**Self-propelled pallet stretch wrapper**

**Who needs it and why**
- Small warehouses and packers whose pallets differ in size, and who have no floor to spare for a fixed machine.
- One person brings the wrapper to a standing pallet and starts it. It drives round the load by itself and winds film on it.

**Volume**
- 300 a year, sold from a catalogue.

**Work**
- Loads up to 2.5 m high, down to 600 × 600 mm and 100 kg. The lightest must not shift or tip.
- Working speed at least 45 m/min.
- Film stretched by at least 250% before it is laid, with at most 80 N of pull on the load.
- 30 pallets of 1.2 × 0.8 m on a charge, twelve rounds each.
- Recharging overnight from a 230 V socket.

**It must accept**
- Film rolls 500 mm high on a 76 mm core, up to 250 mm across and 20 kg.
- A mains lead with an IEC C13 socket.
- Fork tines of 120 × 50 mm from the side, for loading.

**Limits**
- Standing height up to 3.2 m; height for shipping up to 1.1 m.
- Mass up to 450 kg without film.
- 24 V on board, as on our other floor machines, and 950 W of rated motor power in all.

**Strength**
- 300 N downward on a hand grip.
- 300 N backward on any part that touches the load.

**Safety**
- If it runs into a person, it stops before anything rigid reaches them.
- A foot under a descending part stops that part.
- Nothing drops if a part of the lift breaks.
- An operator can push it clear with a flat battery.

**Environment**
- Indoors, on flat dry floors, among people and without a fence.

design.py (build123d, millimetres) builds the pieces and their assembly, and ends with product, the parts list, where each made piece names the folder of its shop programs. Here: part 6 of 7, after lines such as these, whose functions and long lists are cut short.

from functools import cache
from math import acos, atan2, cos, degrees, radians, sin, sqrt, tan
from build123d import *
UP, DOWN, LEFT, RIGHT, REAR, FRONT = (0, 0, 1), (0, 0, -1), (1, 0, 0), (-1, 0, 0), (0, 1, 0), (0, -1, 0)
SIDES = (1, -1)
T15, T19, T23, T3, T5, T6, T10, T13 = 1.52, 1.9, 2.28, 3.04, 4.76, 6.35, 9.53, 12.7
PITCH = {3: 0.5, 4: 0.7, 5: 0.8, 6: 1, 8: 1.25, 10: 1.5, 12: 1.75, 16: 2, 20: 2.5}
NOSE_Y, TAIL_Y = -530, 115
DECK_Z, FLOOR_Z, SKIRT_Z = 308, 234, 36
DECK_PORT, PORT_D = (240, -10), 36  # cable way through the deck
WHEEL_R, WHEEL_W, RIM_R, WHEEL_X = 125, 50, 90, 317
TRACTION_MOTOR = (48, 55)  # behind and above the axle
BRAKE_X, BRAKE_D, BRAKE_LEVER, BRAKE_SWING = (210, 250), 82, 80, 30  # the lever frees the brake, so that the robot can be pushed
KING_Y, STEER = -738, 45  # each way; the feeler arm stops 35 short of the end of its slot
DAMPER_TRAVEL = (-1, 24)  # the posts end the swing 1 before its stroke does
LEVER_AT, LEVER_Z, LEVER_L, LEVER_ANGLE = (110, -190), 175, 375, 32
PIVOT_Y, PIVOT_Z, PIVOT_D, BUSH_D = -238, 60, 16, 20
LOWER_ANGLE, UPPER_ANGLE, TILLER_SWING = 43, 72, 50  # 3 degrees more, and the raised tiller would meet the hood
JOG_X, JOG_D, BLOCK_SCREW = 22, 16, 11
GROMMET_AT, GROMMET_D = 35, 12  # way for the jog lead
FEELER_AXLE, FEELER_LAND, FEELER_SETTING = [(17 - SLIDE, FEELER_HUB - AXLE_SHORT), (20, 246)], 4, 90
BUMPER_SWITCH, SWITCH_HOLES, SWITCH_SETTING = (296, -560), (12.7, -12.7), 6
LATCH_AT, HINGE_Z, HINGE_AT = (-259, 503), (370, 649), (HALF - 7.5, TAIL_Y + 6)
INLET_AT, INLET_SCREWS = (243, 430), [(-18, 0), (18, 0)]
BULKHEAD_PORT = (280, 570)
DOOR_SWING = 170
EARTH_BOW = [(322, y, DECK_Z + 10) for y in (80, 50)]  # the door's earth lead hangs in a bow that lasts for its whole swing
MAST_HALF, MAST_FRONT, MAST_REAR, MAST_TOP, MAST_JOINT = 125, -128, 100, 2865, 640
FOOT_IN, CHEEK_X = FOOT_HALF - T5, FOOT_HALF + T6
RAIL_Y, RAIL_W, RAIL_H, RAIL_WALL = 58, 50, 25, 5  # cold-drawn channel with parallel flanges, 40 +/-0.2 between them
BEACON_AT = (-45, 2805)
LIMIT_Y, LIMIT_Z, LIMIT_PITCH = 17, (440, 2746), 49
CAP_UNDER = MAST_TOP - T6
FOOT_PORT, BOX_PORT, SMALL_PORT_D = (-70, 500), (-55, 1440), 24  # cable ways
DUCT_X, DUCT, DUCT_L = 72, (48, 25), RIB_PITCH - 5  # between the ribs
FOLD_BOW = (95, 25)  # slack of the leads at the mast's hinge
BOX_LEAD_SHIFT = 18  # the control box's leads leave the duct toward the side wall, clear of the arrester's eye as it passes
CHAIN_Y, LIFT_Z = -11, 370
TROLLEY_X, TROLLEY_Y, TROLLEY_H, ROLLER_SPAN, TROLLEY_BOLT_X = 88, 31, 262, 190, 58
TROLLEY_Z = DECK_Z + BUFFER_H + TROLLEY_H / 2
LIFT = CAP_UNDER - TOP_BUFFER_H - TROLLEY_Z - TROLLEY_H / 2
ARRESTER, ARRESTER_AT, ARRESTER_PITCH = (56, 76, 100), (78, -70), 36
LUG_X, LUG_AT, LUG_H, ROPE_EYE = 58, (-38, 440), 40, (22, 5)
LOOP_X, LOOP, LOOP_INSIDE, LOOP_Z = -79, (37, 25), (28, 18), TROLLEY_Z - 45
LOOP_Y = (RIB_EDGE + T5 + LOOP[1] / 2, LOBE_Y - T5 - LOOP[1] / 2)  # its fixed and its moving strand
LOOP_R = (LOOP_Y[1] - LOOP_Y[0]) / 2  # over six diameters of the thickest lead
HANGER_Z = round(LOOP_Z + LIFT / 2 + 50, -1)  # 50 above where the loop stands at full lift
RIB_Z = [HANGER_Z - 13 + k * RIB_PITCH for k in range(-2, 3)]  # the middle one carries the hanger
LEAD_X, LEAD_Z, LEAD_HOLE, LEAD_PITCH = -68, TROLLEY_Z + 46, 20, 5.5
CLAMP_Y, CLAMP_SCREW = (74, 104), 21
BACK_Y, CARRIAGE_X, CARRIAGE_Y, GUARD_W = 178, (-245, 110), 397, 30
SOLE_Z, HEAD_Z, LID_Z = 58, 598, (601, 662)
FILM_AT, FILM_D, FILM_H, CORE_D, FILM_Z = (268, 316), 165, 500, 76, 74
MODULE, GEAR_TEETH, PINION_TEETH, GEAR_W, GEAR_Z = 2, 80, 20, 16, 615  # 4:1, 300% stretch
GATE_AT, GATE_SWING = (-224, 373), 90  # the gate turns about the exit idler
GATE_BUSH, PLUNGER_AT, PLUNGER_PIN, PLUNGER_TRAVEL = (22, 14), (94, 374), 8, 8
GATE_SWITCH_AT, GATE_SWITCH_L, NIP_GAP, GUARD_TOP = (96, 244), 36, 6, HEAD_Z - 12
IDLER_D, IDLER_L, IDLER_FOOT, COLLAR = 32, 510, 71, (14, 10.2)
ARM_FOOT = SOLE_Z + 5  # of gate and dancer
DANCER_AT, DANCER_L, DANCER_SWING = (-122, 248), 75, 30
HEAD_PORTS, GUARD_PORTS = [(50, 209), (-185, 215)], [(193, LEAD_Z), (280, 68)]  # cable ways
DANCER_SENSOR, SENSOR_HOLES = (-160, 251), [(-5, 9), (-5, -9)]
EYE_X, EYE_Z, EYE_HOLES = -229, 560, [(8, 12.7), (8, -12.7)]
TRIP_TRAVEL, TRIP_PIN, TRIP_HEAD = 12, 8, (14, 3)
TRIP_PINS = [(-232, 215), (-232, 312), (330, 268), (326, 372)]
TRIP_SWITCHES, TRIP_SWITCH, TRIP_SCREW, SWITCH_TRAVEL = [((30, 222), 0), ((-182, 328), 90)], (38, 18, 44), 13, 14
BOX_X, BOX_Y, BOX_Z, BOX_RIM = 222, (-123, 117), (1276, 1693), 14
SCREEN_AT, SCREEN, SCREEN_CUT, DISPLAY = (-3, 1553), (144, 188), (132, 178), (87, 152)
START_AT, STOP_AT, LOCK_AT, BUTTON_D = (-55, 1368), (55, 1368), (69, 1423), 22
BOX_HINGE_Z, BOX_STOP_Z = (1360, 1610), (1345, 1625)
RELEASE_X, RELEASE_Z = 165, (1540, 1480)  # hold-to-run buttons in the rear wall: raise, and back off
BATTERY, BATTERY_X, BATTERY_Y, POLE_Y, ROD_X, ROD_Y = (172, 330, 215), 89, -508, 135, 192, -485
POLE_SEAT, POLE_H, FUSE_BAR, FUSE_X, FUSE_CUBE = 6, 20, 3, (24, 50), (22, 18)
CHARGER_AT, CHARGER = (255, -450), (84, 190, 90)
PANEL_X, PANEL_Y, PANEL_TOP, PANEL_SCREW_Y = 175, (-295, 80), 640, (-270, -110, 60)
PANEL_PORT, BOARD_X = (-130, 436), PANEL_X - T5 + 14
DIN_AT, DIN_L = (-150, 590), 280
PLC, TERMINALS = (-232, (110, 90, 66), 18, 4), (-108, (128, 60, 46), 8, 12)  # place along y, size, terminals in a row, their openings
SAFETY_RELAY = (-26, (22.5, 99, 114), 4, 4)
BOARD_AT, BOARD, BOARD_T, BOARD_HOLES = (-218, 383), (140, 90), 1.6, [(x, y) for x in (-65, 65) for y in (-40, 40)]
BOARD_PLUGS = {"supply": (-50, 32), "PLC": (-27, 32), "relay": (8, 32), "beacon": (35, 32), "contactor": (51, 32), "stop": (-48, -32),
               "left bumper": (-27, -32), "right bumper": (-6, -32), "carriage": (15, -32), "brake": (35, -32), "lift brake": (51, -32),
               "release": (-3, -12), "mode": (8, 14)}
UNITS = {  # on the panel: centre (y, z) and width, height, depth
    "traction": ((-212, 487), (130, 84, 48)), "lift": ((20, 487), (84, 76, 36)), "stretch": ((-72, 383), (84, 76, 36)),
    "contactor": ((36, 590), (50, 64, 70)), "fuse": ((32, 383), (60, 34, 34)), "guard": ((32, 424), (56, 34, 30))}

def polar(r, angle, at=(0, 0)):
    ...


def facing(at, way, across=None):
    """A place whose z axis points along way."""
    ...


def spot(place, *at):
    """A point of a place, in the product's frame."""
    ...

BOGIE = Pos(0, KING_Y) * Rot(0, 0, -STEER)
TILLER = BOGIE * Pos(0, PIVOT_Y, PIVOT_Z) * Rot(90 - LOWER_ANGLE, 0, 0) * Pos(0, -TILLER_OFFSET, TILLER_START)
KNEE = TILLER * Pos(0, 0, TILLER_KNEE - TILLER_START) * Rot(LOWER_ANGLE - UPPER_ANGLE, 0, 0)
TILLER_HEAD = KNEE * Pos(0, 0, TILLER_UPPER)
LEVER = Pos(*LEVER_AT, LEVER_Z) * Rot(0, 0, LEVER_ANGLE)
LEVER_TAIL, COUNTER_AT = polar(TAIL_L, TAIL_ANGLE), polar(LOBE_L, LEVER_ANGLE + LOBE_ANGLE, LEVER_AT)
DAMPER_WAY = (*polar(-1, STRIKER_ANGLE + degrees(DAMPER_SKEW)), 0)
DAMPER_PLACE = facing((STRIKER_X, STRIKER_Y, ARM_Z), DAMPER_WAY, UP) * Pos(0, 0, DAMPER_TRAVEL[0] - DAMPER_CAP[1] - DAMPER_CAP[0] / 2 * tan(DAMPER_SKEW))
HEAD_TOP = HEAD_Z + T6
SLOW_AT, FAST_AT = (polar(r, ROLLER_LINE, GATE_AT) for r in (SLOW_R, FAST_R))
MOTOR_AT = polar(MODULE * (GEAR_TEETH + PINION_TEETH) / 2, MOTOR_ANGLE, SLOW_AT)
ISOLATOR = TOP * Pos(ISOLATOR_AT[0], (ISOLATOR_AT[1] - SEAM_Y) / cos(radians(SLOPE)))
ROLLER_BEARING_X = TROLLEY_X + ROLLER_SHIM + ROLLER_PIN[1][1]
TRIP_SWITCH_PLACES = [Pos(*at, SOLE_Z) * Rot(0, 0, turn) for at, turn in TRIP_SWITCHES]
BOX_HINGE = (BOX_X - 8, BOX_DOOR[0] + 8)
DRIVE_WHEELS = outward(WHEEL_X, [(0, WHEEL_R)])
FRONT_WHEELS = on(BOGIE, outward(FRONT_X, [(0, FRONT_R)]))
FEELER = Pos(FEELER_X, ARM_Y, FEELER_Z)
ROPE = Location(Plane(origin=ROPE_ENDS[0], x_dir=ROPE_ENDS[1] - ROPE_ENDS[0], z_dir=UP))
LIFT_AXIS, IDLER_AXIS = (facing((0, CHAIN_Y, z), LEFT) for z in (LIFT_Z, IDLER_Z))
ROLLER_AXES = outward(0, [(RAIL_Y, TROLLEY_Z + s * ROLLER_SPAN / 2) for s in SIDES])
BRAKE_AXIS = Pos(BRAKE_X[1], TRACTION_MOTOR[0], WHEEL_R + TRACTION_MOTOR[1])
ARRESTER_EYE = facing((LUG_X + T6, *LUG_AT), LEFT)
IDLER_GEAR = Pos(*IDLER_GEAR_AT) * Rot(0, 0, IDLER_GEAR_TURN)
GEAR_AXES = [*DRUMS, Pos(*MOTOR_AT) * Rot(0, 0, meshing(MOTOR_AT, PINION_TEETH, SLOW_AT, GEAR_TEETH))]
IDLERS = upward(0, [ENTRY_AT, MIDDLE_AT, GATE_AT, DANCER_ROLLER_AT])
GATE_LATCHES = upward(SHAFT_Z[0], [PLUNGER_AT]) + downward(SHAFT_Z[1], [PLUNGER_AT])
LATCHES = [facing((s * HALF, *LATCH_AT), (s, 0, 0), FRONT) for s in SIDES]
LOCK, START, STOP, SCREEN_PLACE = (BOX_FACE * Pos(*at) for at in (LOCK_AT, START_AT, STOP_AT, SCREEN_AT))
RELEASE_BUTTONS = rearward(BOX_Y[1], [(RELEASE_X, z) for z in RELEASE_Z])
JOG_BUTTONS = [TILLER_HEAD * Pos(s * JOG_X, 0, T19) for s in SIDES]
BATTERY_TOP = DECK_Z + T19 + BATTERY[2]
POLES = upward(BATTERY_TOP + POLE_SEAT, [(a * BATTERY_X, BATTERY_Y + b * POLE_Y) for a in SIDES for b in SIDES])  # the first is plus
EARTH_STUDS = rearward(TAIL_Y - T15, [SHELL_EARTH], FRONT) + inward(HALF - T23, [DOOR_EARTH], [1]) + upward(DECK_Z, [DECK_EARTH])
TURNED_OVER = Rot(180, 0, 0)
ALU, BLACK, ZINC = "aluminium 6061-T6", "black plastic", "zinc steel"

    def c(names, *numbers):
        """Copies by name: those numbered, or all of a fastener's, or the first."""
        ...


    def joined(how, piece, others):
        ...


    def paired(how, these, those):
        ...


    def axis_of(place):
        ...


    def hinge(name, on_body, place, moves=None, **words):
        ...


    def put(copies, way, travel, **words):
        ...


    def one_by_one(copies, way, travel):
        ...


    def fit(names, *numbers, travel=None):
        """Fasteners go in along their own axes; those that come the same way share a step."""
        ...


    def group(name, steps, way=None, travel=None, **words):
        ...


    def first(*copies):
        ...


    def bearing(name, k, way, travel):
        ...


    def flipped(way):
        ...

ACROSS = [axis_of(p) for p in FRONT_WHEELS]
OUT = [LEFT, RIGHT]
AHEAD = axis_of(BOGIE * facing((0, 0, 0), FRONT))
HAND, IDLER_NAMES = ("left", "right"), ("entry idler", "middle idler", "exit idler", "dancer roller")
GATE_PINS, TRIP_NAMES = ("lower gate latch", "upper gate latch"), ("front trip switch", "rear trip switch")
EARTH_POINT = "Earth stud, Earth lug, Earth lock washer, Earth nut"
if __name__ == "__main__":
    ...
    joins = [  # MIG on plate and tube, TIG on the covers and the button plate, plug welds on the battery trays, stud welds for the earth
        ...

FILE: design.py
        *paired("weld", c("Bumper bracket", 1, 2) + c("Damper bracket"), c("Left side, Right side, Right side")),
        *paired("weld", c("Paddle", 1, 2), c("Pivot post", 1, 2)),
        *paired("weld", c("Paddle stop", 1, 2), c("Bumper bracket", 1, 2)),
        *paired("glue", c("Stop sleeve", 1, 2), c("Stop post", 1, 2)),
        *joined("weld", "Bogie top-1", c("Kingpin, Bogie tail, Bogie eye") + c("Bogie side", 1, 2)),
        *[join for side in c("Bogie side", 1, 2) for join in joined("weld", side, c("Bogie tail, Front axle, Tiller boss"))],
        *[join for cheek in c("Tiller cheek", 1, 2) for join in joined("weld", cheek, c("Lower tiller, Stop bar"))],
        *joined("weld", "Upper tiller-1", c("Lower tiller") + c("Grip", 1, 2)),
        *paired("weld", c("Button plate, Arm plate, Inner arm, Arm crank, Outer arm, Spring lever, Carriage back"),
                c("Button block, Inner arm, Arm crank, Outer arm, Arm block, Lever hub, Carriage sole")),
        *paired("press", c("Tiller bush", 1, 2), c("Tiller cheek", 1, 2)),
        *joined("press", "Lever hub-1", c("Lever bush", 1, 2)),
        *paired("press", c("Dancer bush", 1, 2), c("Carriage sole, Carriage head")),
        *joined("press", "Kingpin housing-1", c("Kingpin bearing outer, Kingpin seal", 1, 2)),
        *joined("press", "Kingpin-1", c("Kingpin bearing inner", 1, 2) + c("Kingpin sleeve")),
        *paired("press", c("Wheel bearing outer", 1, 2, 3, 4), c("Front wheel", 1, 1, 2, 2)),
        *joined("press", "Feeler rim-1", c("Feeler bearing outer", 1, 2)),
        *paired("press", c("Roller bearing outer, Roller bearing inner", 1, 2, 3, 4), c("Trolley roller, Roller pin", 1, 2, 3, 4)),
        *paired("press", c("Drum bearing outer", 1, 3, 2, 4), c("Bearing cup", 1, 2, 3, 4)), *paired("press", c("Drum bearing inner", 1, 3), c("Foot journal", 1, 2)),
        *paired("press", c("Idler bearing outer", *range(1, 9)), c("Idler tube", 1, 1, 2, 2, 3, 3, 4, 4)),
        *paired("press", c("Idler bearing inner", *range(1, 9)), c("Idler shaft", 1, 1, 2, 2, 3, 3, 4, 4)),
        *joined("press", "Idler gear-1", c("Gear bearing outer", 1, 2)), *joined("press", "Idler gear pin-1", c("Gear bearing inner", 1, 2)),
        *joined("weld", "Mast-1", c("Doubler, Hinge lug", 1, 2) + c("Mast rib", *range(1, 6)) + c("Cover tab", 7, 8)), ["Loop hanger-1", "Mast rib-3", "weld"],
        *paired("weld", c("Earth stud", 1, 2, 3), c("Left shell, Door, Deck")),
        *joined("weld", "Trolley bridge-1", c("Trolley plate", 1, 2) + c("Arrester lug")), ["Loop hanger-2", "Trolley plate-2", "weld"],
        *[join for guard in c("Entry guard, Exit guard") for join in joined("weld", guard, c("Carriage back, Carriage sole"))],
        *joined("weld", "Gate-1", c("Gate plate", 1, 2)), ["Flag pin-1", "Dancer flag-1", "weld"],
        *joined("weld", "Carriage head-1", c("Cover tab", 4, 5, 6) + c("Idler gear pin, Dancer post")),
        *paired("press", c("Top journal, Foot journal", 1, 2), c("Drum, Drum", 1, 2)), *paired("glue", c("Drum rubber", 1, 2), c("Drum", 1, 2)),
        *joined("weld", "Dancer pivot-1", c("Dancer arm", 1, 2)),
        ["Film core-1", "Foot plug-1", "rests"], ["Drag washer-1", "Carriage sole-1", "glue"],
        *joined("weld", "Hood top-1", c("Hood wall, Recess floor") + c("Recess side", 1, 2)), *joined("weld", "Recess floor-1", c("Recess side", 1, 2)),
        *joined("weld", "Bulkhead-1", c("Left shell, Right shell") + c("Well wall", 1, 2)),
        *paired("weld", c("Well wall, Well wall", 1, 2), c("Left shell, Right shell") + c("Well ledge", 1, 2)),
        *paired("weld", c("Hinge, Hinge leaf", 1, 2, 3, 4), c("Left shell, Right shell, Door", 1, 1) + c("Door", 2, 2)),
        *paired("press", c("Hinge pin", 1, 2, 3, 4), c("Hinge", 1, 2, 3, 4)),
        *joined("weld", "Control box-1", c("Box frame") + c("Box hinge", 1, 2)), *joined("weld", "Box door-1", c("Box hinge leaf", 1, 2)),
        *joined("weld", "Box frame-1", c("Box stop", 1, 2)), *joined("press", "Control box-1", c("Box nut")),
        *joined("glue", "Mast-1", c("Cable duct", 1, 2, 3, 4)),
        *paired("press", c("Cable bush, Head cable bush", 1, 2, 3, 4) + c("Small cable bush, Trolley cable bush", 1, 2) + c("Tiller cable bush"),
                c("Deck, Bulkhead, Panel, Mast foot, Carriage head, Carriage head, Exit guard, Exit guard, Panel, Mast, Trolley bridge, Carriage back, Lower tiller")),
        *joined("snap", "Mounting rail-1", c("PLC, Terminals, Safety relay")), *joined("press", "Panel-1", c("Standoff")),
    ]

    NUT_RUN = 360 * FEELER_SETTING / PITCH[20]
    joints = [
        *[hinge(f"{hand} wheel", "chassis", facing(p.position, LEFT)) for hand, p in zip(HAND, DRIVE_WHEELS)],
        hinge("steering", "chassis", Pos(0, KING_Y, FLOOR_Z), "bogie", range=[0, 2 * STEER]),
        hinge("brake lever", "chassis", BRAKE_AXIS * facing((0, 0, 0), RIGHT), range=[0, BRAKE_SWING], holds_by=c("Brake lever, Transaxle")),
        *[hinge(f"{hand} front wheel", "bogie", facing(p.position, ACROSS[0], UP)) for hand, p in zip(HAND, FRONT_WHEELS)],
        hinge("feeler height", "bogie", FEELER, "feeler axle", type="slide", range=[0, FEELER_SETTING], after={"feeler nut": NUT_RUN},
              holds_by=["Feeler set screw-1", "Feeler axle-1"]),
        hinge("feeler nut", "feeler axle", FEELER * TURNED_OVER, type="screw", pitch=PITCH[20], range=[0, NUT_RUN]),
        hinge("feeler", "feeler axle", FEELER),
        hinge("tiller", "bogie", BOGIE * facing((0, PIVOT_Y, PIVOT_Z), RIGHT), range=[0, TILLER_SWING], holds_by="hand"),
        hinge("rope", "bogie", ROPE),
        hinge("spring lever", "chassis", LEVER),
        hinge("damper", "chassis", DAMPER_PLACE, type="slide", range=DAMPER_TRAVEL),
        {"name": "lift", "type": "slide", "on": "chassis", "moves": "carriage", "at": [0, RAIL_Y, TROLLEY_Z], "axis": UP, "range": [0, LIFT]},
        hinge("lift shaft", "chassis", LIFT_AXIS), hinge("chain idler", "chassis", IDLER_AXIS),
        *[hinge(f"trolley roller {k + 1}", "carriage", p * Pos(0, 0, ROLLER_BEARING_X + 4)) for k, p in enumerate(ROLLER_AXES)],
        *[hinge(name, "carriage", p * Pos(0, 0, HEAD_Z)) for name, p in zip(("slow roller", "fast roller", "stretch shaft"), GEAR_AXES)],
        hinge("dancer", "carriage", facing((*DANCER_AT, HEAD_Z), DOWN), range=[0, DANCER_SWING]),
        hinge("idler gear", "carriage", IDLER_GEAR * Pos(0, 0, GEAR_Z)),
        hinge("gate", "carriage", Pos(*GATE_AT, ARM_FOOT), range=[0, GATE_SWING], after=dict.fromkeys(GATE_PINS, PLUNGER_TRAVEL)),
        *[hinge(name, "gate", GATE_LATCHES[k - 1], type="slide", range=[0, PLUNGER_TRAVEL], holds_by=c("Gate latch pin, Gate latch", k)) for k, name in enumerate(GATE_PINS, 1)],
        *[hinge(name, body, p * Pos(0, 0, IDLER_FOOT)) for name, body, p in zip(IDLER_NAMES, ("gate", "gate", "carriage", "dancer"), IDLERS)],
        hinge("trip plate", "carriage", Pos(*TRIP_PINS[0], SOLE_Z), type="slide", range=[0, TRIP_TRAVEL], holds_by="load"),
        *[hinge(name, "carriage", p, type="slide", range=[0, SWITCH_TRAVEL]) for name, p in zip(TRIP_NAMES, TRIP_SWITCH_PLACES)],
        hinge("film roll", "carriage", Pos(*FILM_AT, FILM_Z), holds_by=c("Foot plug, Drag washer")),
        *[hinge(f"{hand} door", "chassis", facing((s * HINGE_AT[0], HINGE_AT[1], HINGE_Z[0]), (0, 0, s)), range=[0, DOOR_SWING], after={f"{hand} latch": 90})
          for hand, s in zip(HAND, SIDES)],
        *[hinge(f"{HAND[k - 1]} latch", f"{HAND[k - 1]} door", LATCHES[k - 1], range=[0, 90], holds_by=c("Latch lever, Latch", k)) for k in (1, 2)],
        hinge("box door", "chassis", facing((*BOX_HINGE, BOX_HINGE_Z[0]), DOWN), range=[0, 90], after={"box lock": 90}),
        hinge("box lock", "box door", LOCK, range=[0, 90], holds_by=c("Lock core, Lock")),
    ]

    def moved(copies, *path):
        return {"put": copies, "path": list(path)}

    def each(steps_of, *numbers):
        return [step for k in numbers for step in steps_of(k)]

    def front_wheel(k):
        outward_way = ACROSS[k - 1]
        steps = [first(*c("Front wheel, Front tyre", k)), bearing("Wheel bearing", 2 * k - 1, flipped(outward_way), 25), put(c("Wheel spacer", k), outward_way, 40),
                 bearing("Wheel bearing", 2 * k, outward_way, 25)]
        return group(f"front wheel {k}", steps, path=[tuple(Vector(outward_way) * 48), (0, 0, -220)])

    def paddle(k):
        return group(f"paddle {k}", [first(*c("Paddle", k)), put(c("Pivot post", k), OUT[2 - k], 20)], OUT[2 - k], 30)

    def trolley_roller(k):
        steps = [first(*c("Trolley roller", k)), bearing("Roller bearing", k, OUT[k < 3], 25), put(c("Roller pin", k), OUT[k < 3], 25),
                 put(c("Roller shim", k), OUT[k < 3], 25)]
        return group(f"trolley roller {k}", steps, OUT[k > 2], 25)

    def earth_point(k):
        return one_by_one(c(EARTH_POINT, k), axis_of(EARTH_STUDS[k - 1]), 15)

    def door(k):
        earth = earth_point(2) if k == 1 else []
        steps = [first(*c("Door", k)), put(c("Hinge leaf", 2 * k - 1, 2 * k), REAR, 20), *earth, put(c("Latch, Latch lever", k), OUT[k - 1], 20),
                 put(c("Panel nut", k), OUT[2 - k], 20), put(c("Latch cam", k), OUT[2 - k], 20), *fit("Cam washer, Cam screw", k)]
        return [*group(f"door {k}", steps, path=[(0, 14, 0), tuple(Vector(OUT[k - 1]) * 60)]), put(c("Hinge pin", 2 * k - 1, 2 * k), UP, 36)]

    def foot_cup(k):
        return group(f"foot cup {k}", [first(*c("Bearing cup", k)), bearing("Drum bearing", 2 * k - 1, UP, 15)], DOWN, 15)

    def head_cup(k):
        return group(f"head cup {k}", [first(*c("Bearing cup", k)), bearing("Drum bearing", 2 * k - 4, DOWN, 15)], UP, 45)

    def stretch_roller(k):
        steps = [first(*c("Drum", k)), put(c("Top journal", k), UP, 20), put(c("Foot journal", k), DOWN, 20), put(c("Drum rubber", k), UP, 580)]
        return group(f"stretch roller {k}", steps, UP, 30)

    def idler(k, way):
        steps = [first(*c("Idler tube", k)), put(c("Idler shaft", k), UP, 540), bearing("Idler bearing", 2 * k - 1, DOWN, 30), bearing("Idler bearing", 2 * k, UP, 30),
                 put(c("Idler collar", k), DOWN, 20)]
        return group(f"idler {k}", steps, way, 50)

    ALONG_TILLER = axis_of(KNEE)
    spring_lever = [
        first("Spring lever-1"), put(c("Lever hub"), UP, 20), put(c("Lever bush", 1), UP, 25), put(c("Lever bush", 2), DOWN, 25),
        *fit("Lever pin nut", travel=10), *fit("Lever pin"), put(c("Rope"), DOWN, 20), put(c("Rope pin", 2), DOWN, 25)]
    kingpin_housing = [
        first("Kingpin housing-1"), bearing("Kingpin bearing", 1, DOWN, 30), bearing("Kingpin bearing", 2, UP, 45),
        put(c("Kingpin seal", 1), DOWN, 15), put(c("Kingpin seal", 2), UP, 15)]
    feeler_arm = [first("Inner arm-1"), put(c("Arm plate"), FRONT, 20), put(c("Striker"), REAR, 20), *one_by_one(c("Arm crank, Outer arm, Arm block"), RIGHT, 30)]
    button_plate = [
        first("Button plate-1"), put(c("Button block"), flipped(ALONG_TILLER), 20),
        put(c("Jog button", 1, 2), ALONG_TILLER, 30), put(c("Jog nut", 1, 2), flipped(ALONG_TILLER), 30)]
    tiller = [
        first("Lower tiller-1"), put(c("Upper tiller"), UP, 30), put(c("Tiller cheek", 1), ACROSS[0], 20), put(c("Stop bar"), ACROSS[1], 20),
        *[put(c("Grip", k), ACROSS[k - 1], 20) for k in (1, 2)], put(c("Tiller cheek", 2), ACROSS[1], 20),
        *[put(c("Tiller bush", k), ACROSS[k - 1], 15) for k in (1, 2)], put(c("Tiller cable bush"), axis_of(TILLER * facing((0, 0, 0), REAR)), 15),
        *group("button plate", button_plate, ALONG_TILLER, 35), *fit("Block screw")]
    bogie = [
        first("Bogie top-1"), put(c("Kingpin"), UP, 25), put(c("Bogie side", 1, 2), DOWN, 30), put(c("Bogie tail, Tiller boss"), DOWN, 110),
        put(c("Bogie eye"), UP, 20), put(c("Front axle"), ACROSS[0], 220), put(c("Tiller catch"), AHEAD, 50), *fit("Catch screw"),
        *group("tiller", tiller, path=[(0, 0, -25), tuple(Vector(AHEAD) * 120)]),
        put(c("Tiller pin"), ACROSS[0], 100), *fit("Pivot set screw"), *fit("Spring pin nut, Anchor nut", travel=10),
        *[put(c("Tiller spring", k), ACROSS[(k - 1) % 2], 50) for k in (1, 2, 3, 4)], *fit("Spring pin, Upper anchor, Lower anchor")]
    feeler = [
        first(*c("Feeler rim, Feeler tyre")), bearing("Feeler bearing", 1, DOWN, 30), put(c("Feeler spacer"), UP, 80), bearing("Feeler bearing", 2, UP, 30),
        put(c("Feeler axle"), UP, 90), *fit("Hub washer, Hub screw", 3), put(c("Feeler nut", 2), UP, 160), put(c("Feeler washer", 2), UP, 160)]
    mast = [
        first("Mast-1"), put(c("Mast rib", *range(1, 6)), UP, MAST_TOP - MAST_JOINT), put(c("Hinge lug", 1, 2), FRONT, 30),
        *[put(c("Doubler", k), OUT[2 - k], 30) for k in (1, 2)], moved(c("Cover tab", 7, 8), (-90, 0, 0), (0, 230, 0)),
        moved(c("Loop hanger"), (0, 10, 0), (30, 0, 0), (0, 230, 0)),
        *[put(c("Rail", k), OUT[2 - k], 40) for k in (1, 2)], *fit("Rail screw"),
        moved(c("Energy chain"), (0, 10, 0), (30, 0, 0), (0, 230, 0)), *fit("Hanger screw", 1, 2),
        put(c("Limit switch", 2), RIGHT, 30), *fit("Upper limit screw"), put(c("Hatch"), LEFT, 20), *fit("Hatch screw"),
        moved(c("Small cable bush", 2), (-120, 0, 0), (0, 230, 0)), moved(c("Cable duct", 1, 2, 3, 4), (0, 20, 0), (-DUCT_X, 0, 0), (0, 230, 0))]
    trolley = [
        first("Trolley bridge-1"), *[put(c("Trolley plate", k), OUT[k - 1], 30) for k in (1, 2)], put(c("Arrester lug") + c("Loop hanger", 2), FRONT, 20),
        *each(trolley_roller, 1, 2, 3, 4), *fit("Roller nut", travel=18), put(c("Chain link, Loop bracket"), FRONT, 20), *fit("Link screw"), *fit("Hanger screw", 3, 4),
        moved(c("Trolley cable bush", 1), (0, 18, 0), (40, 0, 0), (0, 0, 160)), put(c("Lead clamp", 1, 2), LEFT, 20),
        moved(c("Lead clamp screw"), (20, 0, 0), (0, 0, 160)),
        put(c("Arrester eye"), LEFT, 15), *fit("Arrester bolt, Arrester nut")]
    cabinet = [
        first("Bulkhead-1"), put(c("Well wall", 1, 2), REAR, 40), *[put(c("Well ledge", k), OUT[2 - k], 20) for k in (1, 2)],
        put(c("Left shell, Right shell"), REAR, 40), put(c("Hinge", 1, 2, 3, 4), REAR, 20), *earth_point(1),
        put(c("Isolator, Isolator knob"), axis_of(ISOLATOR), 70), *fit("Isolator screw"),
        put(c("Mains inlet"), REAR, 40), *fit("Inlet screw"), moved(c("Cable bush", 2), (0, 60, 0), (100, 0, 0))]
    control_box = [
        first("Control box-1"), put(c("Box nut"), LEFT, 100), *group("box frame", [first("Box frame-1"), put(c("Box stop", 1, 2), RIGHT, 20)], LEFT, 20),
        put(c("Box door"), LEFT, 20), *[moved(c("Box hinge, Box hinge leaf", k), (-10, 0, 0), (0, 40, 0), (-100, 0, 0)) for k in (1, 2)],
        put(c("Screen, Screen glass"), LEFT, 45), *[moved(c("Screen clip", k), (-35, 0, 0), (0, 0, -40 * s), (-80, 0, 0)) for k, s in zip((1, 2), SIDES)],
        *[moved(c("Screen screw", k), (0, 0, 18 * s), (-40, 0, 0), (0, 0, -70 * s), (-80, 0, 0)) for k, s in zip((1, 2), SIDES)],
        *[put(c(names), LEFT, 55) for names in ("Lock, Lock core", "Start button, Start cap", "Stop button, Stop mushroom")],
        *[moved([copy], (-50, 0, 0), (0, y, 0), (-70, 0, 0))
          for copy, y in zip(c("Panel nut", 3, 4, 5) + c("Lock cam") + c("Cam washer, Cam screw", 3), (-30, 20, -20, -50, -30, -30))],
        put(c("Release button", 1, 2), REAR, 50), moved(c("Release nut", 1, 2), (0, -70, 0), (-70, 0, 0))]
    chain_idler = [
        first("Idler fork-1"), put(c("Idler sprocket, Idler sprocket ring"), DOWN, 70), put(c("Idler spacer", 1, 2), DOWN, 50), *fit("Idler bolt, Idler nut")]
    mast_cap = [
        first("Mast cap-1"), put(c("Top buffer", 1, 2), DOWN, 20), *fit("Tension screw"), put(c("Tension lock nut"), DOWN, 135),
        *group("chain idler", chain_idler, DOWN, 130), put(c("Arrester"), DOWN, 50), *fit("Arrester screw")]
    dancer = [first("Dancer pivot-1"), put(c("Dancer arm", 1), DOWN, 30), put(c("Dancer arm", 2), UP, 40), *idler(4, REAR), *fit("Dancer screw")]
    gate = [
        first("Gate-1"), put(c("Gate plate", 1), DOWN, 20), put(c("Gate plate", 2), UP, 20), *idler(1, FRONT), *idler(2, FRONT), *fit("Gate screw"),
        put(c("Gate bush", 1), DOWN, 15), put(c("Gate bush", 2) + c("Gate magnet"), UP, 15), *idler(3, FRONT)]
    carriage_frame = [first("Carriage sole-1"), put(c("Carriage back"), UP, 20), put(c("Entry guard, Exit guard"), REAR, 40), put(c("Head cable bush", 3, 4), LEFT, 15)]
    carriage_head = [
        first("Carriage head-1"), put(c("Cover tab", 4, 5, 6) + c("Idler gear pin, Dancer post"), UP, 20), put(c("Dancer bush", 2) + c("Head cable bush", 1, 2), UP, 15),
        put(c("Stretch motor, Stretch shaft"), DOWN, 50), *fit("Motor screw, Flag stop"), *fit("Gate stop", 3, 4), put(c("Dancer sensor"), UP, 20), *fit("Sensor screw"),
        put(c("Gate switch"), UP, 15), put(c("Gate switch nut"), UP, 35)]
    idler_gear = [first("Idler gear-1"), bearing("Gear bearing", 1, DOWN, 15), bearing("Gear bearing", 2, UP, 15)]
    hood = [
        first("Hood wall-1"), put(c("Hood top"), UP, 20), put(c("Recess side", 1, 2), DOWN, 30), put(c("Recess floor"), DOWN, 30),
        *[put(c("Handle", k), OUT[k - 1], 30) for k in (1, 2)], *fit("Handle nut", travel=12)]

    order = [
        # The chassis is welded on its deck plate; like every weldment, it is coated before anything is fitted to it
        first("Deck-1"), put(c("Front web") + c("Cross web", 1, 2, 3), DOWN, 80), *one_by_one(c("Nose band, Rear plate"), DOWN, 80),
        put(c("Deck rib, Axle wall", 1, 2), DOWN, 260), put(c("Floor"), DOWN, 200), put(c("Left side"), LEFT, 30), put(c("Right side"), RIGHT, 30),
        put(c("Bumper bracket, Stop post", 1, 2) + c("Lever post, Damper bracket"), DOWN, 210),
        *[put(c("Paddle stop", k), OUT[2 - k], 50) for k in (1, 2)],
        put(c("Mast foot") + c("Battery tray", 1, 2) + c("Cover tab", 1, 2, 3) + c("Earth stud", 3), UP, 60),
        put(c("Left mast cheek"), LEFT, 30), put(c("Right mast cheek"), RIGHT, 30), put(c("Rail guide", 1, 2), UP, 60),
        put(c("Stop sleeve", 1, 2), DOWN, 140), put(c("Cable bush", 4), RIGHT, 20),
        # Drive axle
        put(c("Transaxle, Brake lever") + c("Half shaft", 1, 2), DOWN, 220), put(c("Axle shim", 1, 2), DOWN, 70), *fit("Axle bolt"), put(c("Axle key", 1, 2), REAR, 12),
        *[put(c("Drive wheel, Drive tyre", k), OUT[k - 1], 70) for k in (1, 2)], *fit("Drive wheel washer, Drive wheel screw"),
        # Spring lever, and the bogie with its tiller
        put(c("Corner nut", 1), REAR, 60), put(c("Corner switch"), DOWN, 80), put(c("Corner nut", 2), DOWN, 60),
        *group("spring lever", spring_lever, DOWN, 220, turn={"at": [*LEVER_AT, 0], "axis": UP, "angle": -12}), *fit("Lever washer, Lever screw"),
        *group("kingpin housing", kingpin_housing, UP, 100), *fit("Housing screw"), put(c("Grease nipple"), LEFT, 25),
        *group("bogie", bogie, DOWN, 350), put(c("Kingpin sleeve"), UP, 60), *fit("Kingpin washer, Kingpin nut", travel=40),
        moved(c("Rope pin", 1), (0, 0, 26), (0, -200, 0), (250, 0, 0)),
        # Feeler and front wheels
        put(c("Damper, Damper rod"), flipped(DAMPER_WAY), 70), put(c("Damper nut"), flipped(DAMPER_WAY), 70), *group("feeler arm", feeler_arm, RIGHT, 560),
        moved(c("Arm bolt"), (0, 0, 37), (400, 0, 0)), *fit("Arm nut", travel=110), *each(front_wheel, 1, 2), *fit("Hub washer, Hub screw", 1, 2),
        *group("feeler", feeler, DOWN, 160), *fit("Feeler washer, Feeler nut", 1, travel=110), *fit("Feeler set screw", travel=25),
        # The steering spring is hooked on slack, and drawn up by its two screws in turn; then the bumper
        put(c("Steering spring"), DOWN, 150), put(c("Draw bar"), DOWN, 150), *fit("Draw nut", travel=12), *fit("Draw screw"),
        *[put(c("Bumper switch", k), OUT[2 - k], 50) for k in (1, 2)], *fit("Switch screw"),
        *group("bumper", [first("Bumper-1"), *each(paddle, 1, 2), *fit("Bumper screw")], FRONT, 200),
        *[moved(c(name, 1, 2), (0, 0, 18), (0, -240, 0)) for name in ("Pivot bush", "Bumper pivot screw")],
        put(c("Pivot bush", 3, 4), DOWN, 20), *fit("Bumper pivot screw", 3, 4),
        # Lift and mast
        put(c("Limit switch", 1), RIGHT, 30), *fit("Lower limit screw"),
        put(c("Buffer", 1, 2), UP, 20), put(c("Cover foot"), REAR, 60), *fit("Cover foot screw"), put(c("Lift motor, Lift output"), RIGHT, 120),
        *fit("Reducer bolt", travel=60),
        put(c("Sprocket"), UP, 400), *group("lift shaft", [first("Lift shaft-1"), put(c("Reducer key, Sprocket key"), REAR, 12)], LEFT, 400), *fit("Sprocket set screw"),
        put(c("Flange bearing, Flange bearing ring"), LEFT, 50), *fit("Flange bearing screw"),
        *[moved(c("Flange bearing nut", k), (-18, 0, 0), (0, -60, 0), (0, 0, 400)) for k in (1, 2)], *fit("Insert set screw, Lift shaft washer, Lift shaft screw"),
        put(c("Foot rail", 1, 2), UP, 340), *fit("Foot rail screw"),
        *group("mast", mast, UP, 420), put(c("Mast shim", 1, 2), UP, 90), *fit("Hinge bolt, Mast bolt"), *group("trolley", trolley, UP, 2560),
        # Panel, cabinet and control box
        *group("panel", [first("Panel-1"), put(c("Standoff") + c("Cable bush", 3) + c("Small cable bush", 1), LEFT, 20)], path=[(30, 0, 0), (0, 0, 20), (170, 0, 0)]),
        *fit("Panel screw"), *earth_point(3)[1:], put(c("Cable bush", 1), UP, 20),
        put(c("Mounting rail, Traction drive, Contactor, Main fuse, Battery guard, Interface board") + c("Motor drive", 1, 2), LEFT, 180),
        *fit("Mounting rail screw, Unit screw, Board screw"), put(c("PLC, Terminals, Safety relay"), LEFT, 180),
        *group("cabinet", cabinet, path=[(0, 0, 350), (0, -520, 0)]), *fit("Cabinet screw"),
        moved(c("Well cover"), (0, 0, 3), (0, -60, 0), (0, 0, 120)), *fit("Well screw"), *each(door, 1, 2),
        put(c("Beacon, Beacon lens"), FRONT, 25), put(c("Panel nut", 6), REAR, 20),
        *group("control box", control_box, LEFT, 20), moved(c("Box screw"), (-110, 0, 0), (0, 250, 0)), put(c("Key"), LEFT, 20),
        # Chain and mast cover
        *group("mast cap", mast_cap, UP, 200), *fit("Cap screw"), {"put": c("Chain"), "in_place": "threaded"},
        moved(c("Mast cover"), (0, 35, 0), (0, 0, 380), (0, 150, 0)), *fit("Mast cover screw"),
        # Film carriage
        *group("carriage frame", carriage_frame, REAR, 40), *fit("Carriage bolt"), *fit("Carriage nut", travel=14),
        put(c("Trolley cable bush", 2), REAR, 15), put(c("Photocell"), REAR, 20), *fit("Photocell screw"), put(c("Dancer bush", 1), UP, 15),
        *[put(c("Trip switch, Trip plunger", k), UP, 35) for k in (1, 2)], *fit("Trip switch screw"), put(c("Trip pin", 1, 2, 3, 4), UP, 35), *fit("Gate stop", 1, 2),
        *each(foot_cup, 1, 2), *fit("Foot cup screw"), *each(stretch_roller, 1, 2), *group("dancer", dancer, UP, 600),
        *group("carriage head", carriage_head, UP, 260), *fit("Head screw"), *fit("Head nut", travel=13), *each(head_cup, 3, 4), *fit("Head cup screw"),
        *group("gate", gate, (*polar(1, 84), 0), 170), *fit("Idler foot screw, Idler head screw"),
        put(c("Gate latch, Gate latch pin", 1), UP, 25), put(c("Gate latch, Gate latch pin", 2), DOWN, 25),
        put(c("Gear spacer", 1, 2), UP, 35), *[put(c("Gear key", k + 1), axis_of(p * facing((0, 0, 0), LEFT)), 10) for k, p in enumerate(GEAR_AXES)],
        put(c("Gear"), UP, 25), *group("idler gear", idler_gear, UP, 25), put(c("Pinion", 1, 2), UP, 25), *fit("Gear washer, Gear screw"),
        *group("flag", [first("Dancer flag-1"), put(c("Flag pin"), UP, 15)], UP, 15), *fit("Flag washer, Flag screw"), put(c("Dancer spring"), UP, 40),
        put(c("Carriage lid"), UP, 70), *fit("Lid screw"), put(c("Spindle"), UP, 20), *fit("Spindle bolt"), put(c("Trip plate"), DOWN, 20), *fit("Trip screw"),
        *one_by_one(c("Drag washer, Foot plug, Plug tube, Top plug, Thrust washer, Brake spring"), UP, 510), *fit("Spindle washer, Spindle nut"),
        # Batteries, hood and film
        put(c("Charger"), UP, 100), *fit("Charger screw"), put(c("Battery", 1, 2), UP, 240), *fit("Battery rod", travel=20),
        put(c("Battery clamp"), UP, 40), put(c("Pole fuses"), UP, 30), *fit("Battery nut, Pole nut"),
        *group("hood", hood, UP, 400), *fit("Hood screw"),
        *[put(c("Pocket cover", k), OUT[k - 1], 20) for k in (1, 2)], *fit("Pocket screw"), put(c("Film, Film core"), UP, 500),
    ]

    def lead(d, finish, *route):
        """A cable along a route of corners, each bent to over three diameters; a body's name hands the points after it to that body."""
        body, stops = "chassis", []
        for item in route:
            if isinstance(item, str):
                body = item
            else:
                stops.append((body, Vector(item)))
        runs = [b - a for (_, a), (_, b) in zip(stops, stops[1:])]
        through = [(*stops[0], runs[0])]
        for (body, at), before, after in zip(stops[1:], runs, runs[1:]):
            back = min(3.2 * d * tan(radians(max(before.get_angle(after), 20)) / 2), 0.48 * before.length, 0.48 * after.length)
            through += [(body, at - before.normalized() * back, before), (body, at + after.normalized() * back, after)]
        return {"d": d, "finish": finish, "through": [[body, tuple(at), tuple(way.normalized())] for body, at, way in (*through, (*stops[-1], runs[-1]))]}

    def ledge(name, along):
        (y, z), (_, h, deep) = UNITS[name]
        return PANEL_X + deep - 12, y + along, z - h / 2 + 5

    def terminal(block, k, row=-1):
        y, (w, h, deep), ways, opening = block
        return PANEL_X + deep - 5, y + (k + 0.5) * w / ways - w / 2, DIN_AT[1] + row * (h / 2 - opening / 2 - 4)

    def plug(name):
        return BOARD_X + BOARD_T, BOARD_AT[0] + BOARD_PLUGS[name][0], BOARD_AT[1] + BOARD_PLUGS[name][1]

    def out(at, lane):
        """From a terminal straight out to a lane in front of the panel."""
        return [at, (lane, *at[1:])]

    def hop(a, b, lane):
        return out(a, lane) + out(b, lane)[::-1]

    def pole(side, end):
        return side * BATTERY_X, BATTERY_Y + end * POLE_Y, BATTERY_TOP + POLE_H

    def on_isolator(x, y):
        return tuple(spot(ISOLATOR, x, y, -40))

    def bulkhead(y, x, z):
        return BULKHEAD_PORT[0] + x, y, BULKHEAD_PORT[1] + z

    def to_batteries(start, x, z):
        return [*out(start, BULKHEAD_PORT[0] + x), bulkhead(PANEL_Y[0], x, z)]

    def below_deck(start, lane, x, y, z):
        x, y = DECK_PORT[0] + x, DECK_PORT[1] + y
        return [*out(start, lane), (lane, y - 40, DECK_Z + 90), (x, y, DECK_Z + 40), (x, y, z)]

    def into_mast(start, lane, angle, x):
        y, z = FOOT_PORT if angle is None else polar(12.5, angle, FOOT_PORT)
        return [*out(start, lane), (lane, y, z), (x, y, z)]

    def up_the_duct(start, lane, angle, x, y, top):
        """Into the foot, through a bow that pays out when the mast is folded, and up the mast."""
        route = into_mast(start, lane, angle, x)
        bow = [(x - FOLD_BOW[0], route[-1][1] - FOLD_BOW[1], route[-1][2] + rise) for rise in (45, 105)]
        return [*route, *bow, (x, y, RIB_Z[0] - 40), (x, y, top)]

    def to_carriage(start, lane, angle, x, k):
        """Up the duct, across the mast and through the energy chain, in which it is the k-th from the middle; then through the trolley's clamps."""
        across, top, (dx, dz) = LOOP_X + k * LEAD_PITCH, HANGER_Z + 80 + k * LEAD_PITCH, polar(5.3, 180 + 72 * k)
        loop = [(across, *polar(LOOP_R / cos(radians(15)), a, (sum(LOOP_Y) / 2, LOOP_Z))) for a in range(195, 360, 30)]
        flat = [(T6 - TROLLEY_X + LEAD_PITCH / 2, y, LEAD_Z - k * LEAD_PITCH) for y in (CLAMP_Y[0] - 9, CLAMP_Y[1] + 9)]
        return [*up_the_duct(start, lane, angle, x, -117, top - 60), (x, -90, top - 25), (x - 25, -90, top), (across + 45, LOOP_Y[0], top), (across, LOOP_Y[0], top),
                (across, LOOP_Y[0], HANGER_Z - 40), "carriage", *loop, (across, LOOP_Y[1], LEAD_Z + dz), *[(LEAD_X + dx, y, LEAD_Z + dz) for y in (22, 44)], *flat,
                *[(dx - TROLLEY_BOLT_X, y, LEAD_Z + dz) for y in (155, BACK_Y + 15)]]

    def into_box(start, lane, angle, x):
        y, z = polar(5.5, 3 * (angle or 100), BOX_PORT)
        return [*up_the_duct(start, lane, angle, x, -106, z - 140), (x, -90, z - 100), *[(x + BOX_LEAD_SHIFT, y, z - drop) for drop in (40, 0)], (150, y, z)]

    def to_box_door(start, lane, angle, x, end):
        route = into_box(start, lane, angle, x)
        _, y, z = route[-1]
        return [*route, (150, y - 35, z + 60), (150, y - 35, z + 170), (165, y - 5, z + 170), "box door", (160, end[1], end[2] + 30), (160, *end[1:]), end]

    def on_release(k, x, depth=42):
        return tuple(spot(RELEASE_BUTTONS[k - 1], x, 0, -depth))

    def to_bumper(name, side, lane, y):
        x, low = side * BUMPER_SWITCH[0], SKIRT_Z + 12
        drop = [(215, -425, 226), (x, -425, 226), (x, -425, low)] if side > 0 else [(-215, -425, 226), (-215, -425, low)]
        return [*below_deck(plug(name), lane, 8, y, 265), (248 + y, -140, 265), (248 + y, -165, 226), (248 + y, -400, 226), *drop,
                (x, -450, low), (x, BUMPER_SWITCH[1] + 24.5, low)]

    def to_lift_motor(start, lane, offset, y):
        port = PANEL_PORT[0], PANEL_PORT[1] + offset
        return [*out(start, lane), (lane, *port), (155, *port), (100, y, LIFT_Z + 40)]

    def into_stretch_motor(route):
        x, _, z = route[-1]
        return [*route[:-1], (x, MOTOR_AT[1] - 38, z)]

    def on_trip_switch(k, x, z):
        return tuple(spot(TRIP_SWITCH_PLACES[k - 1], x, 0, z))

    def through_guard(k, offset=0):
        y, z = GUARD_PORTS[k - 1]
        return [(FAST_AT[0] + s * 14, y, z + offset) for s in SIDES]

    def on_bogie(y, z):
        return tuple(spot(BOGIE, 0, y, z))

    def to_lug(k, side):
        return [spot(EARTH_STUDS[k - 1], side * x, 0, z) for x, z in ((25, 12), (5, 2.2))]

    RED_WIRE, BLACK_WIRE, GREY_WIRE, SAFETY_WIRE = "red rubber", "black rubber", "grey rubber", "yellow rubber"
    MOTOR_Y, MOTOR_Z = TRACTION_MOTOR[0], WHEEL_R + TRACTION_MOTOR[1]
    CHARGER_TOP, EARTH_WIRE = DECK_Z + CHARGER[2], "#9ab821 plastic"
    MAIN_FEED, CHARGER_FEED = (tuple(spot(POLES[0], x, 0, FUSE_BAR + FUSE_CUBE[1])) for x in FUSE_X)
    LEAD_TOP = RIB_Z[-1] + 240

    # Supply: two 12 V 100 Ah batteries in series, 24 V, through the 125 A fuse on the plus pole, the 100 A fuse and the isolator.
    # Charging: fused 230 V inlet, charger (24 V 10 A, 4 mm2), 30 A fuse on the plus pole. The inlet's earth goes to the deck, the left shell and its door.
    # Drive rail, 24 V, 50 A rated and 90 A peak, 16 mm2: isolator, contactor, fused studs. From there three controllers run the transaxle (21 A rated, 30 A peak,
    #   6 mm2), the lift motor (18 A, 33 A peak) and the stretch motor (11 A, 27 A peak), both 4 mm2. The limit of 30 A keeps the front wheels down with the carriage up.
    # Control rail, 24 V 3 A: isolator, 10 mm2 to a 5 A stud, 1 mm2 through the battery guard to the interface board. It feeds the safety relay and the PLC, and through
    #   that the screen and sensors. The board divides it by 3.2 for the PLC: the screen shows the charge, and under 23.6 V at rest no cycle starts, while jogging still
    #   works. Under 22 V the guard switches the rail off, and with it the contactor. The brake's hand lever then lets the robot be pushed to a socket.
    # Stop chain, two channels, linked on the board: stop button, both bumper switches, both trip switches and the gate switch hold the safety relay. One of its contacts
    #   feeds the contactor's coil; the other feeds both brakes (0.8 and 0.5 A) and the PLC's outputs that enable the controllers. It stays off until the start button's
    #   second contact resets it, through the contactor's mirror contact. The board's transistors release the brakes and light the beacon; Zener clamps let the coils drop fast.
    # Release after a trip: while it is held, the raise button bridges the carriage's switches and the back-off button the bumper's, in both channels, so that the start
    #   button can reset the relay. Either one cuts the feed of the PLC's outputs for forward, lower and stretch, and has the PLC raise the carriage or reverse at
    #   a creep. Let go too soon, it drops the relay again. The stop button is never bridged.
    # PLC, analogue: speeds of the three controllers out; dancer sensor, corner switch and battery in. It counts a corner when the steering swings out and back by 5 degrees.
    # PLC, on and off: start, two jog buttons, two release buttons, two lift limits, charger interlock and safety relay in; forward
    #   one group, reverse, raise and two brakes out of the second, and the beacon out of the third.
    cables = [
        lead(9, BLACK_WIRE, pole(1, -1), (*pole(1, -1)[:2], 606), (*pole(-1, -1)[:2], 606), pole(-1, -1)),
        lead(9, RED_WIRE, MAIN_FEED, (*MAIN_FEED[:2], 606), (200, -400, 606), bulkhead(-400, -5, 9), bulkhead(-270, -5, 9), (312, -180, 579),
             *out(ledge("fuse", -15), 312)[::-1]),
        lead(9, RED_WIRE, *out(ledge("fuse", 15), 322), (322, 47, 667), (322, *on_isolator(22, 10)[1:]), on_isolator(22, 10)),
        lead(9, RED_WIRE, on_isolator(-8, 22), (227, 22, 690), (227, 22, 622)),
        lead(9, RED_WIRE, *hop(ledge("contactor", -12), terminal(TERMINALS, 7, 1), 300)),
        lead(9, BLACK_WIRE, pole(-1, 1), (*pole(-1, 1)[:2], 612), (0, -415, 612), (210, -415, 592), bulkhead(-415, 6, 6), bulkhead(-270, 6, 6),
             *out(terminal(TERMINALS, 2, 1), 286)[::-1]),
        lead(10, BLACK_WIRE, *hop(terminal(TERMINALS, 3), ledge("traction", 50), 290)),
        lead(8, BLACK_WIRE, *hop(terminal(TERMINALS, 6), ledge("lift", -28), 270)),
        lead(8, BLACK_WIRE, *hop(terminal(TERMINALS, 5), ledge("stretch", 28), 300)),
        lead(7, RED_WIRE, on_isolator(12, 22), (247, -150, 672), *out(terminal(TERMINALS, 0, 1), 247)[::-1]),
        lead(5, GREY_WIRE, *hop(terminal(TERMINALS, 0), ledge("guard", 18), 256)),
        lead(5, GREY_WIRE, *hop(ledge("guard", -18), plug("supply"), 246)),
        lead(5, GREY_WIRE, *hop(plug("mode"), terminal(PLC, 8), 270)),
        lead(6, GREY_WIRE, *hop(plug("PLC"), terminal(PLC, 0), 278)),
        lead(4, GREY_WIRE, *hop(plug("contactor"), ledge("contactor", 14), 328)),
        lead(6, GREY_WIRE, *hop(plug("relay"), terminal(SAFETY_RELAY, 0), 316)),
        lead(4, GREY_WIRE, *hop(terminal(SAFETY_RELAY, 3), ledge("contactor", 0), 314)),
        lead(4, GREY_WIRE, *hop(terminal(SAFETY_RELAY, 0, 1), terminal(PLC, 17, 1), 320)),
        lead(4, GREY_WIRE, *hop(terminal(PLC, 4), ledge("traction", -40), 264)),
        lead(4, GREY_WIRE, *hop(terminal(PLC, 17), ledge("lift", 28), 306)),
        lead(4, GREY_WIRE, *hop(terminal(PLC, 15), ledge("stretch", -28), 264)),
        lead(10, BLACK_WIRE, *below_deck(ledge("traction", 20), 280, -8, 0, 265), (160, MOTOR_Y, 290), (160, MOTOR_Y, MOTOR_Z + 49)),
        lead(4, GREY_WIRE, *below_deck(plug("brake"), 250, -1, 11, 270), *[(235, *polar(r, 135, (MOTOR_Y, MOTOR_Z))) for r in (65, BRAKE_D / 2)]),
        lead(4, GREY_WIRE, *below_deck(terminal(PLC, 12), 270, -1, -11, 285), (*COUNTER_AT, 285), (*COUNTER_AT, LEVER_Z + T10 + 68)),
        lead(5, BLACK_WIRE, *to_bumper("left bumper", 1, 236, 4)),
        lead(5, BLACK_WIRE, *to_bumper("right bumper", -1, 244, -4)),
        lead(8, BLACK_WIRE, *to_lift_motor(ledge("lift", 0), 256, 3, -165), (-CHEEK_X - 21, -165, LIFT_Z + 40)),
        lead(4, GREY_WIRE, *to_lift_motor(plug("lift brake"), 242, -5, -270), (-CHEEK_X - 27, -270, LIFT_Z + 40)),
        lead(5.5, RED_WIRE, *into_stretch_motor(to_carriage(ledge("stretch", -6), 258, 262, 53, 1))),
        lead(5.5, BLACK_WIRE, *into_stretch_motor(to_carriage(ledge("stretch", 6), 252, 295, 59, 2))),
        lead(5, SAFETY_WIRE, *to_carriage(plug("carriage"), 247, 229, 65, -2), (-20, 196, LEAD_Z), (20, 196, 440), (20, TRIP_SWITCHES[0][0][1], 300),
             on_trip_switch(1, -10, TRIP_SWITCH[2])),
        lead(5, SAFETY_WIRE, "carriage", on_trip_switch(1, -TRIP_SWITCH[0] / 2, 10), (-30, 222, 68), (-60, 280, 68), *through_guard(2), (-145, 328, 68),
             (TRIP_SWITCHES[1][0][0] + TRIP_SWITCH[1] / 2, 328, 68)),
        lead(5, SAFETY_WIRE, "carriage", on_trip_switch(1, 10, TRIP_SWITCH[2]), on_trip_switch(1, 10, 240), (*HEAD_PORTS[0], 400), (*HEAD_PORTS[0], LID_Z[1] - 8),
             (*GATE_SWITCH_AT, LID_Z[1] - 8), (*GATE_SWITCH_AT, HEAD_Z + GATE_SWITCH_L)),
        lead(4, GREY_WIRE, *to_carriage(terminal(PLC, 10, 1), 272, 196, 70, -1), *through_guard(1, 2.1), (HEAD_PORTS[1][0], 215, LEAD_Z + 2), (*HEAD_PORTS[1], HEAD_TOP + 24),
             (-205, DANCER_SENSOR[1], HEAD_TOP + 24), (-205, DANCER_SENSOR[1], HEAD_TOP + 5), (DANCER_SENSOR[0] - 13, DANCER_SENSOR[1], HEAD_TOP + 5)),
        lead(4, GREY_WIRE, *to_carriage(terminal(PLC, 11, 1), 277, 327, 74.5, 0), *through_guard(1, -2.1), (-185, 187, LEAD_Z - 2), (-185, 187, EYE_Z), (EYE_X + 14, 187, EYE_Z)),
        lead(4, GREY_WIRE, *up_the_duct(plug("beacon"), 262, 164, 79, -117, LEAD_TOP + 30), (20, -85, LEAD_TOP + 80), (20, -85, BEACON_AT[1]), (BEACON_AT[0], -85, BEACON_AT[1]),
             (BEACON_AT[0], MAST_FRONT + 14, BEACON_AT[1])),
        lead(4, GREY_WIRE, *up_the_duct(terminal(PLC, 12, 1), 282, 98, 84, -117, LEAD_TOP + 20), (106, LIMIT_Y, LEAD_TOP + 40), (106, LIMIT_Y, LIMIT_Z[1] - 32)),
        lead(4, GREY_WIRE, *into_mast(terminal(PLC, 13, 1), 287, 0, 104), (104, LIMIT_Y, FOOT_PORT[1]), (104, LIMIT_Y, LIMIT_Z[0] + 32)),
        lead(5, GREY_WIRE, *to_box_door(terminal(PLC, 14, 1), 292, 65, 90, (BOX_X - 32, *SCREEN_AT))),
        lead(4, GREY_WIRE, *to_box_door(terminal(PLC, 16, 1), 297, 33, 84, (BOX_X - 42, *START_AT))),
        lead(4, SAFETY_WIRE, *to_box_door(plug("stop"), 267, 131, 78, (BOX_X - 42, *STOP_AT))),
        lead(6, SAFETY_WIRE, *into_box(plug("release"), 302, None, 70), (150, -20, RELEASE_Z[1]), on_release(2, -5, 75), on_release(2, -5)),
        lead(5, SAFETY_WIRE, on_release(2, 5), on_release(2, 5, 70), on_release(1, 5, 70), on_release(1, 5)),
        lead(5, GREY_WIRE, *to_batteries(terminal(PLC, 2, 1), -9, -4), bulkhead(-390, -9, -4), (235, -450, 450), (225, -690, 420), (0, KING_Y, 420), (0, KING_Y, 380),
             "bogie", on_bogie(0, 132), on_bogie(-140, 132),
             "tiller", spot(TILLER, 0, 50, GROMMET_AT), spot(TILLER, 0, 0, GROMMET_AT), KNEE.position,
             spot(TILLER_HEAD, JOG_X + 3, 0, -80), spot(JOG_BUTTONS[0], 3, 0, -24)),
        *[lead(2, wire, "tiller", *[spot(JOG_BUTTONS[k], 0, y, z) for k, z in ((0, -24), (0, -50), (1, -50), (1, -24))])
          for wire, y in ((RED_WIRE, 5), (BLACK_WIRE, -5))],
        lead(7, BLACK_WIRE, (INLET_AT[0], TAIL_Y - 28, INLET_AT[1]), (INLET_AT[0], 40, INLET_AT[1]), (318, -20, 470), (300, -200, 563), bulkhead(-280, 8, -7),
             bulkhead(-375, 8, -7), (288, -375, CHARGER_TOP)),
        lead(4, GREY_WIRE, *to_batteries(terminal(PLC, 1, 1), -1, -11), bulkhead(-365, -1, -11), (270, -365, 480), (270, -365, CHARGER_TOP)),
        lead(5, RED_WIRE, (220, -373, CHARGER_TOP), (220, -373, BATTERY_TOP + 52), (*CHARGER_FEED[:2], BATTERY_TOP + 52), CHARGER_FEED),
        lead(5, BLACK_WIRE, (220, -405, CHARGER_TOP), (220, -405, BATTERY_TOP + 17), (0, -405, BATTERY_TOP + 17), (-40, -373, BATTERY_TOP + 17),
             (4 - BATTERY_X, -373, BATTERY_TOP + 17)),
        lead(4, EARTH_WIRE, (INLET_AT[0], TAIL_Y - 28, INLET_AT[1] - 10), (INLET_AT[0], 60, INLET_AT[1] - 10), *to_lug(3, -1)),
        lead(4, EARTH_WIRE, *to_lug(3, 1)[::-1], (272, 72, 380), *to_lug(1, -1)),
        lead(4, EARTH_WIRE, *to_lug(1, 1)[::-1], *EARTH_BOW, "left door", *to_lug(2, 1)),
        # The arrester's rope
        lead(4, ZINC, (spot(ARRESTER_EYE, 0, 0, ROPE_EYE[1] / 2).X, LUG_AT[0], CAP_UNDER - ARRESTER[2]), "carriage", spot(ARRESTER_EYE, 0, 30, ROPE_EYE[1] / 2)),
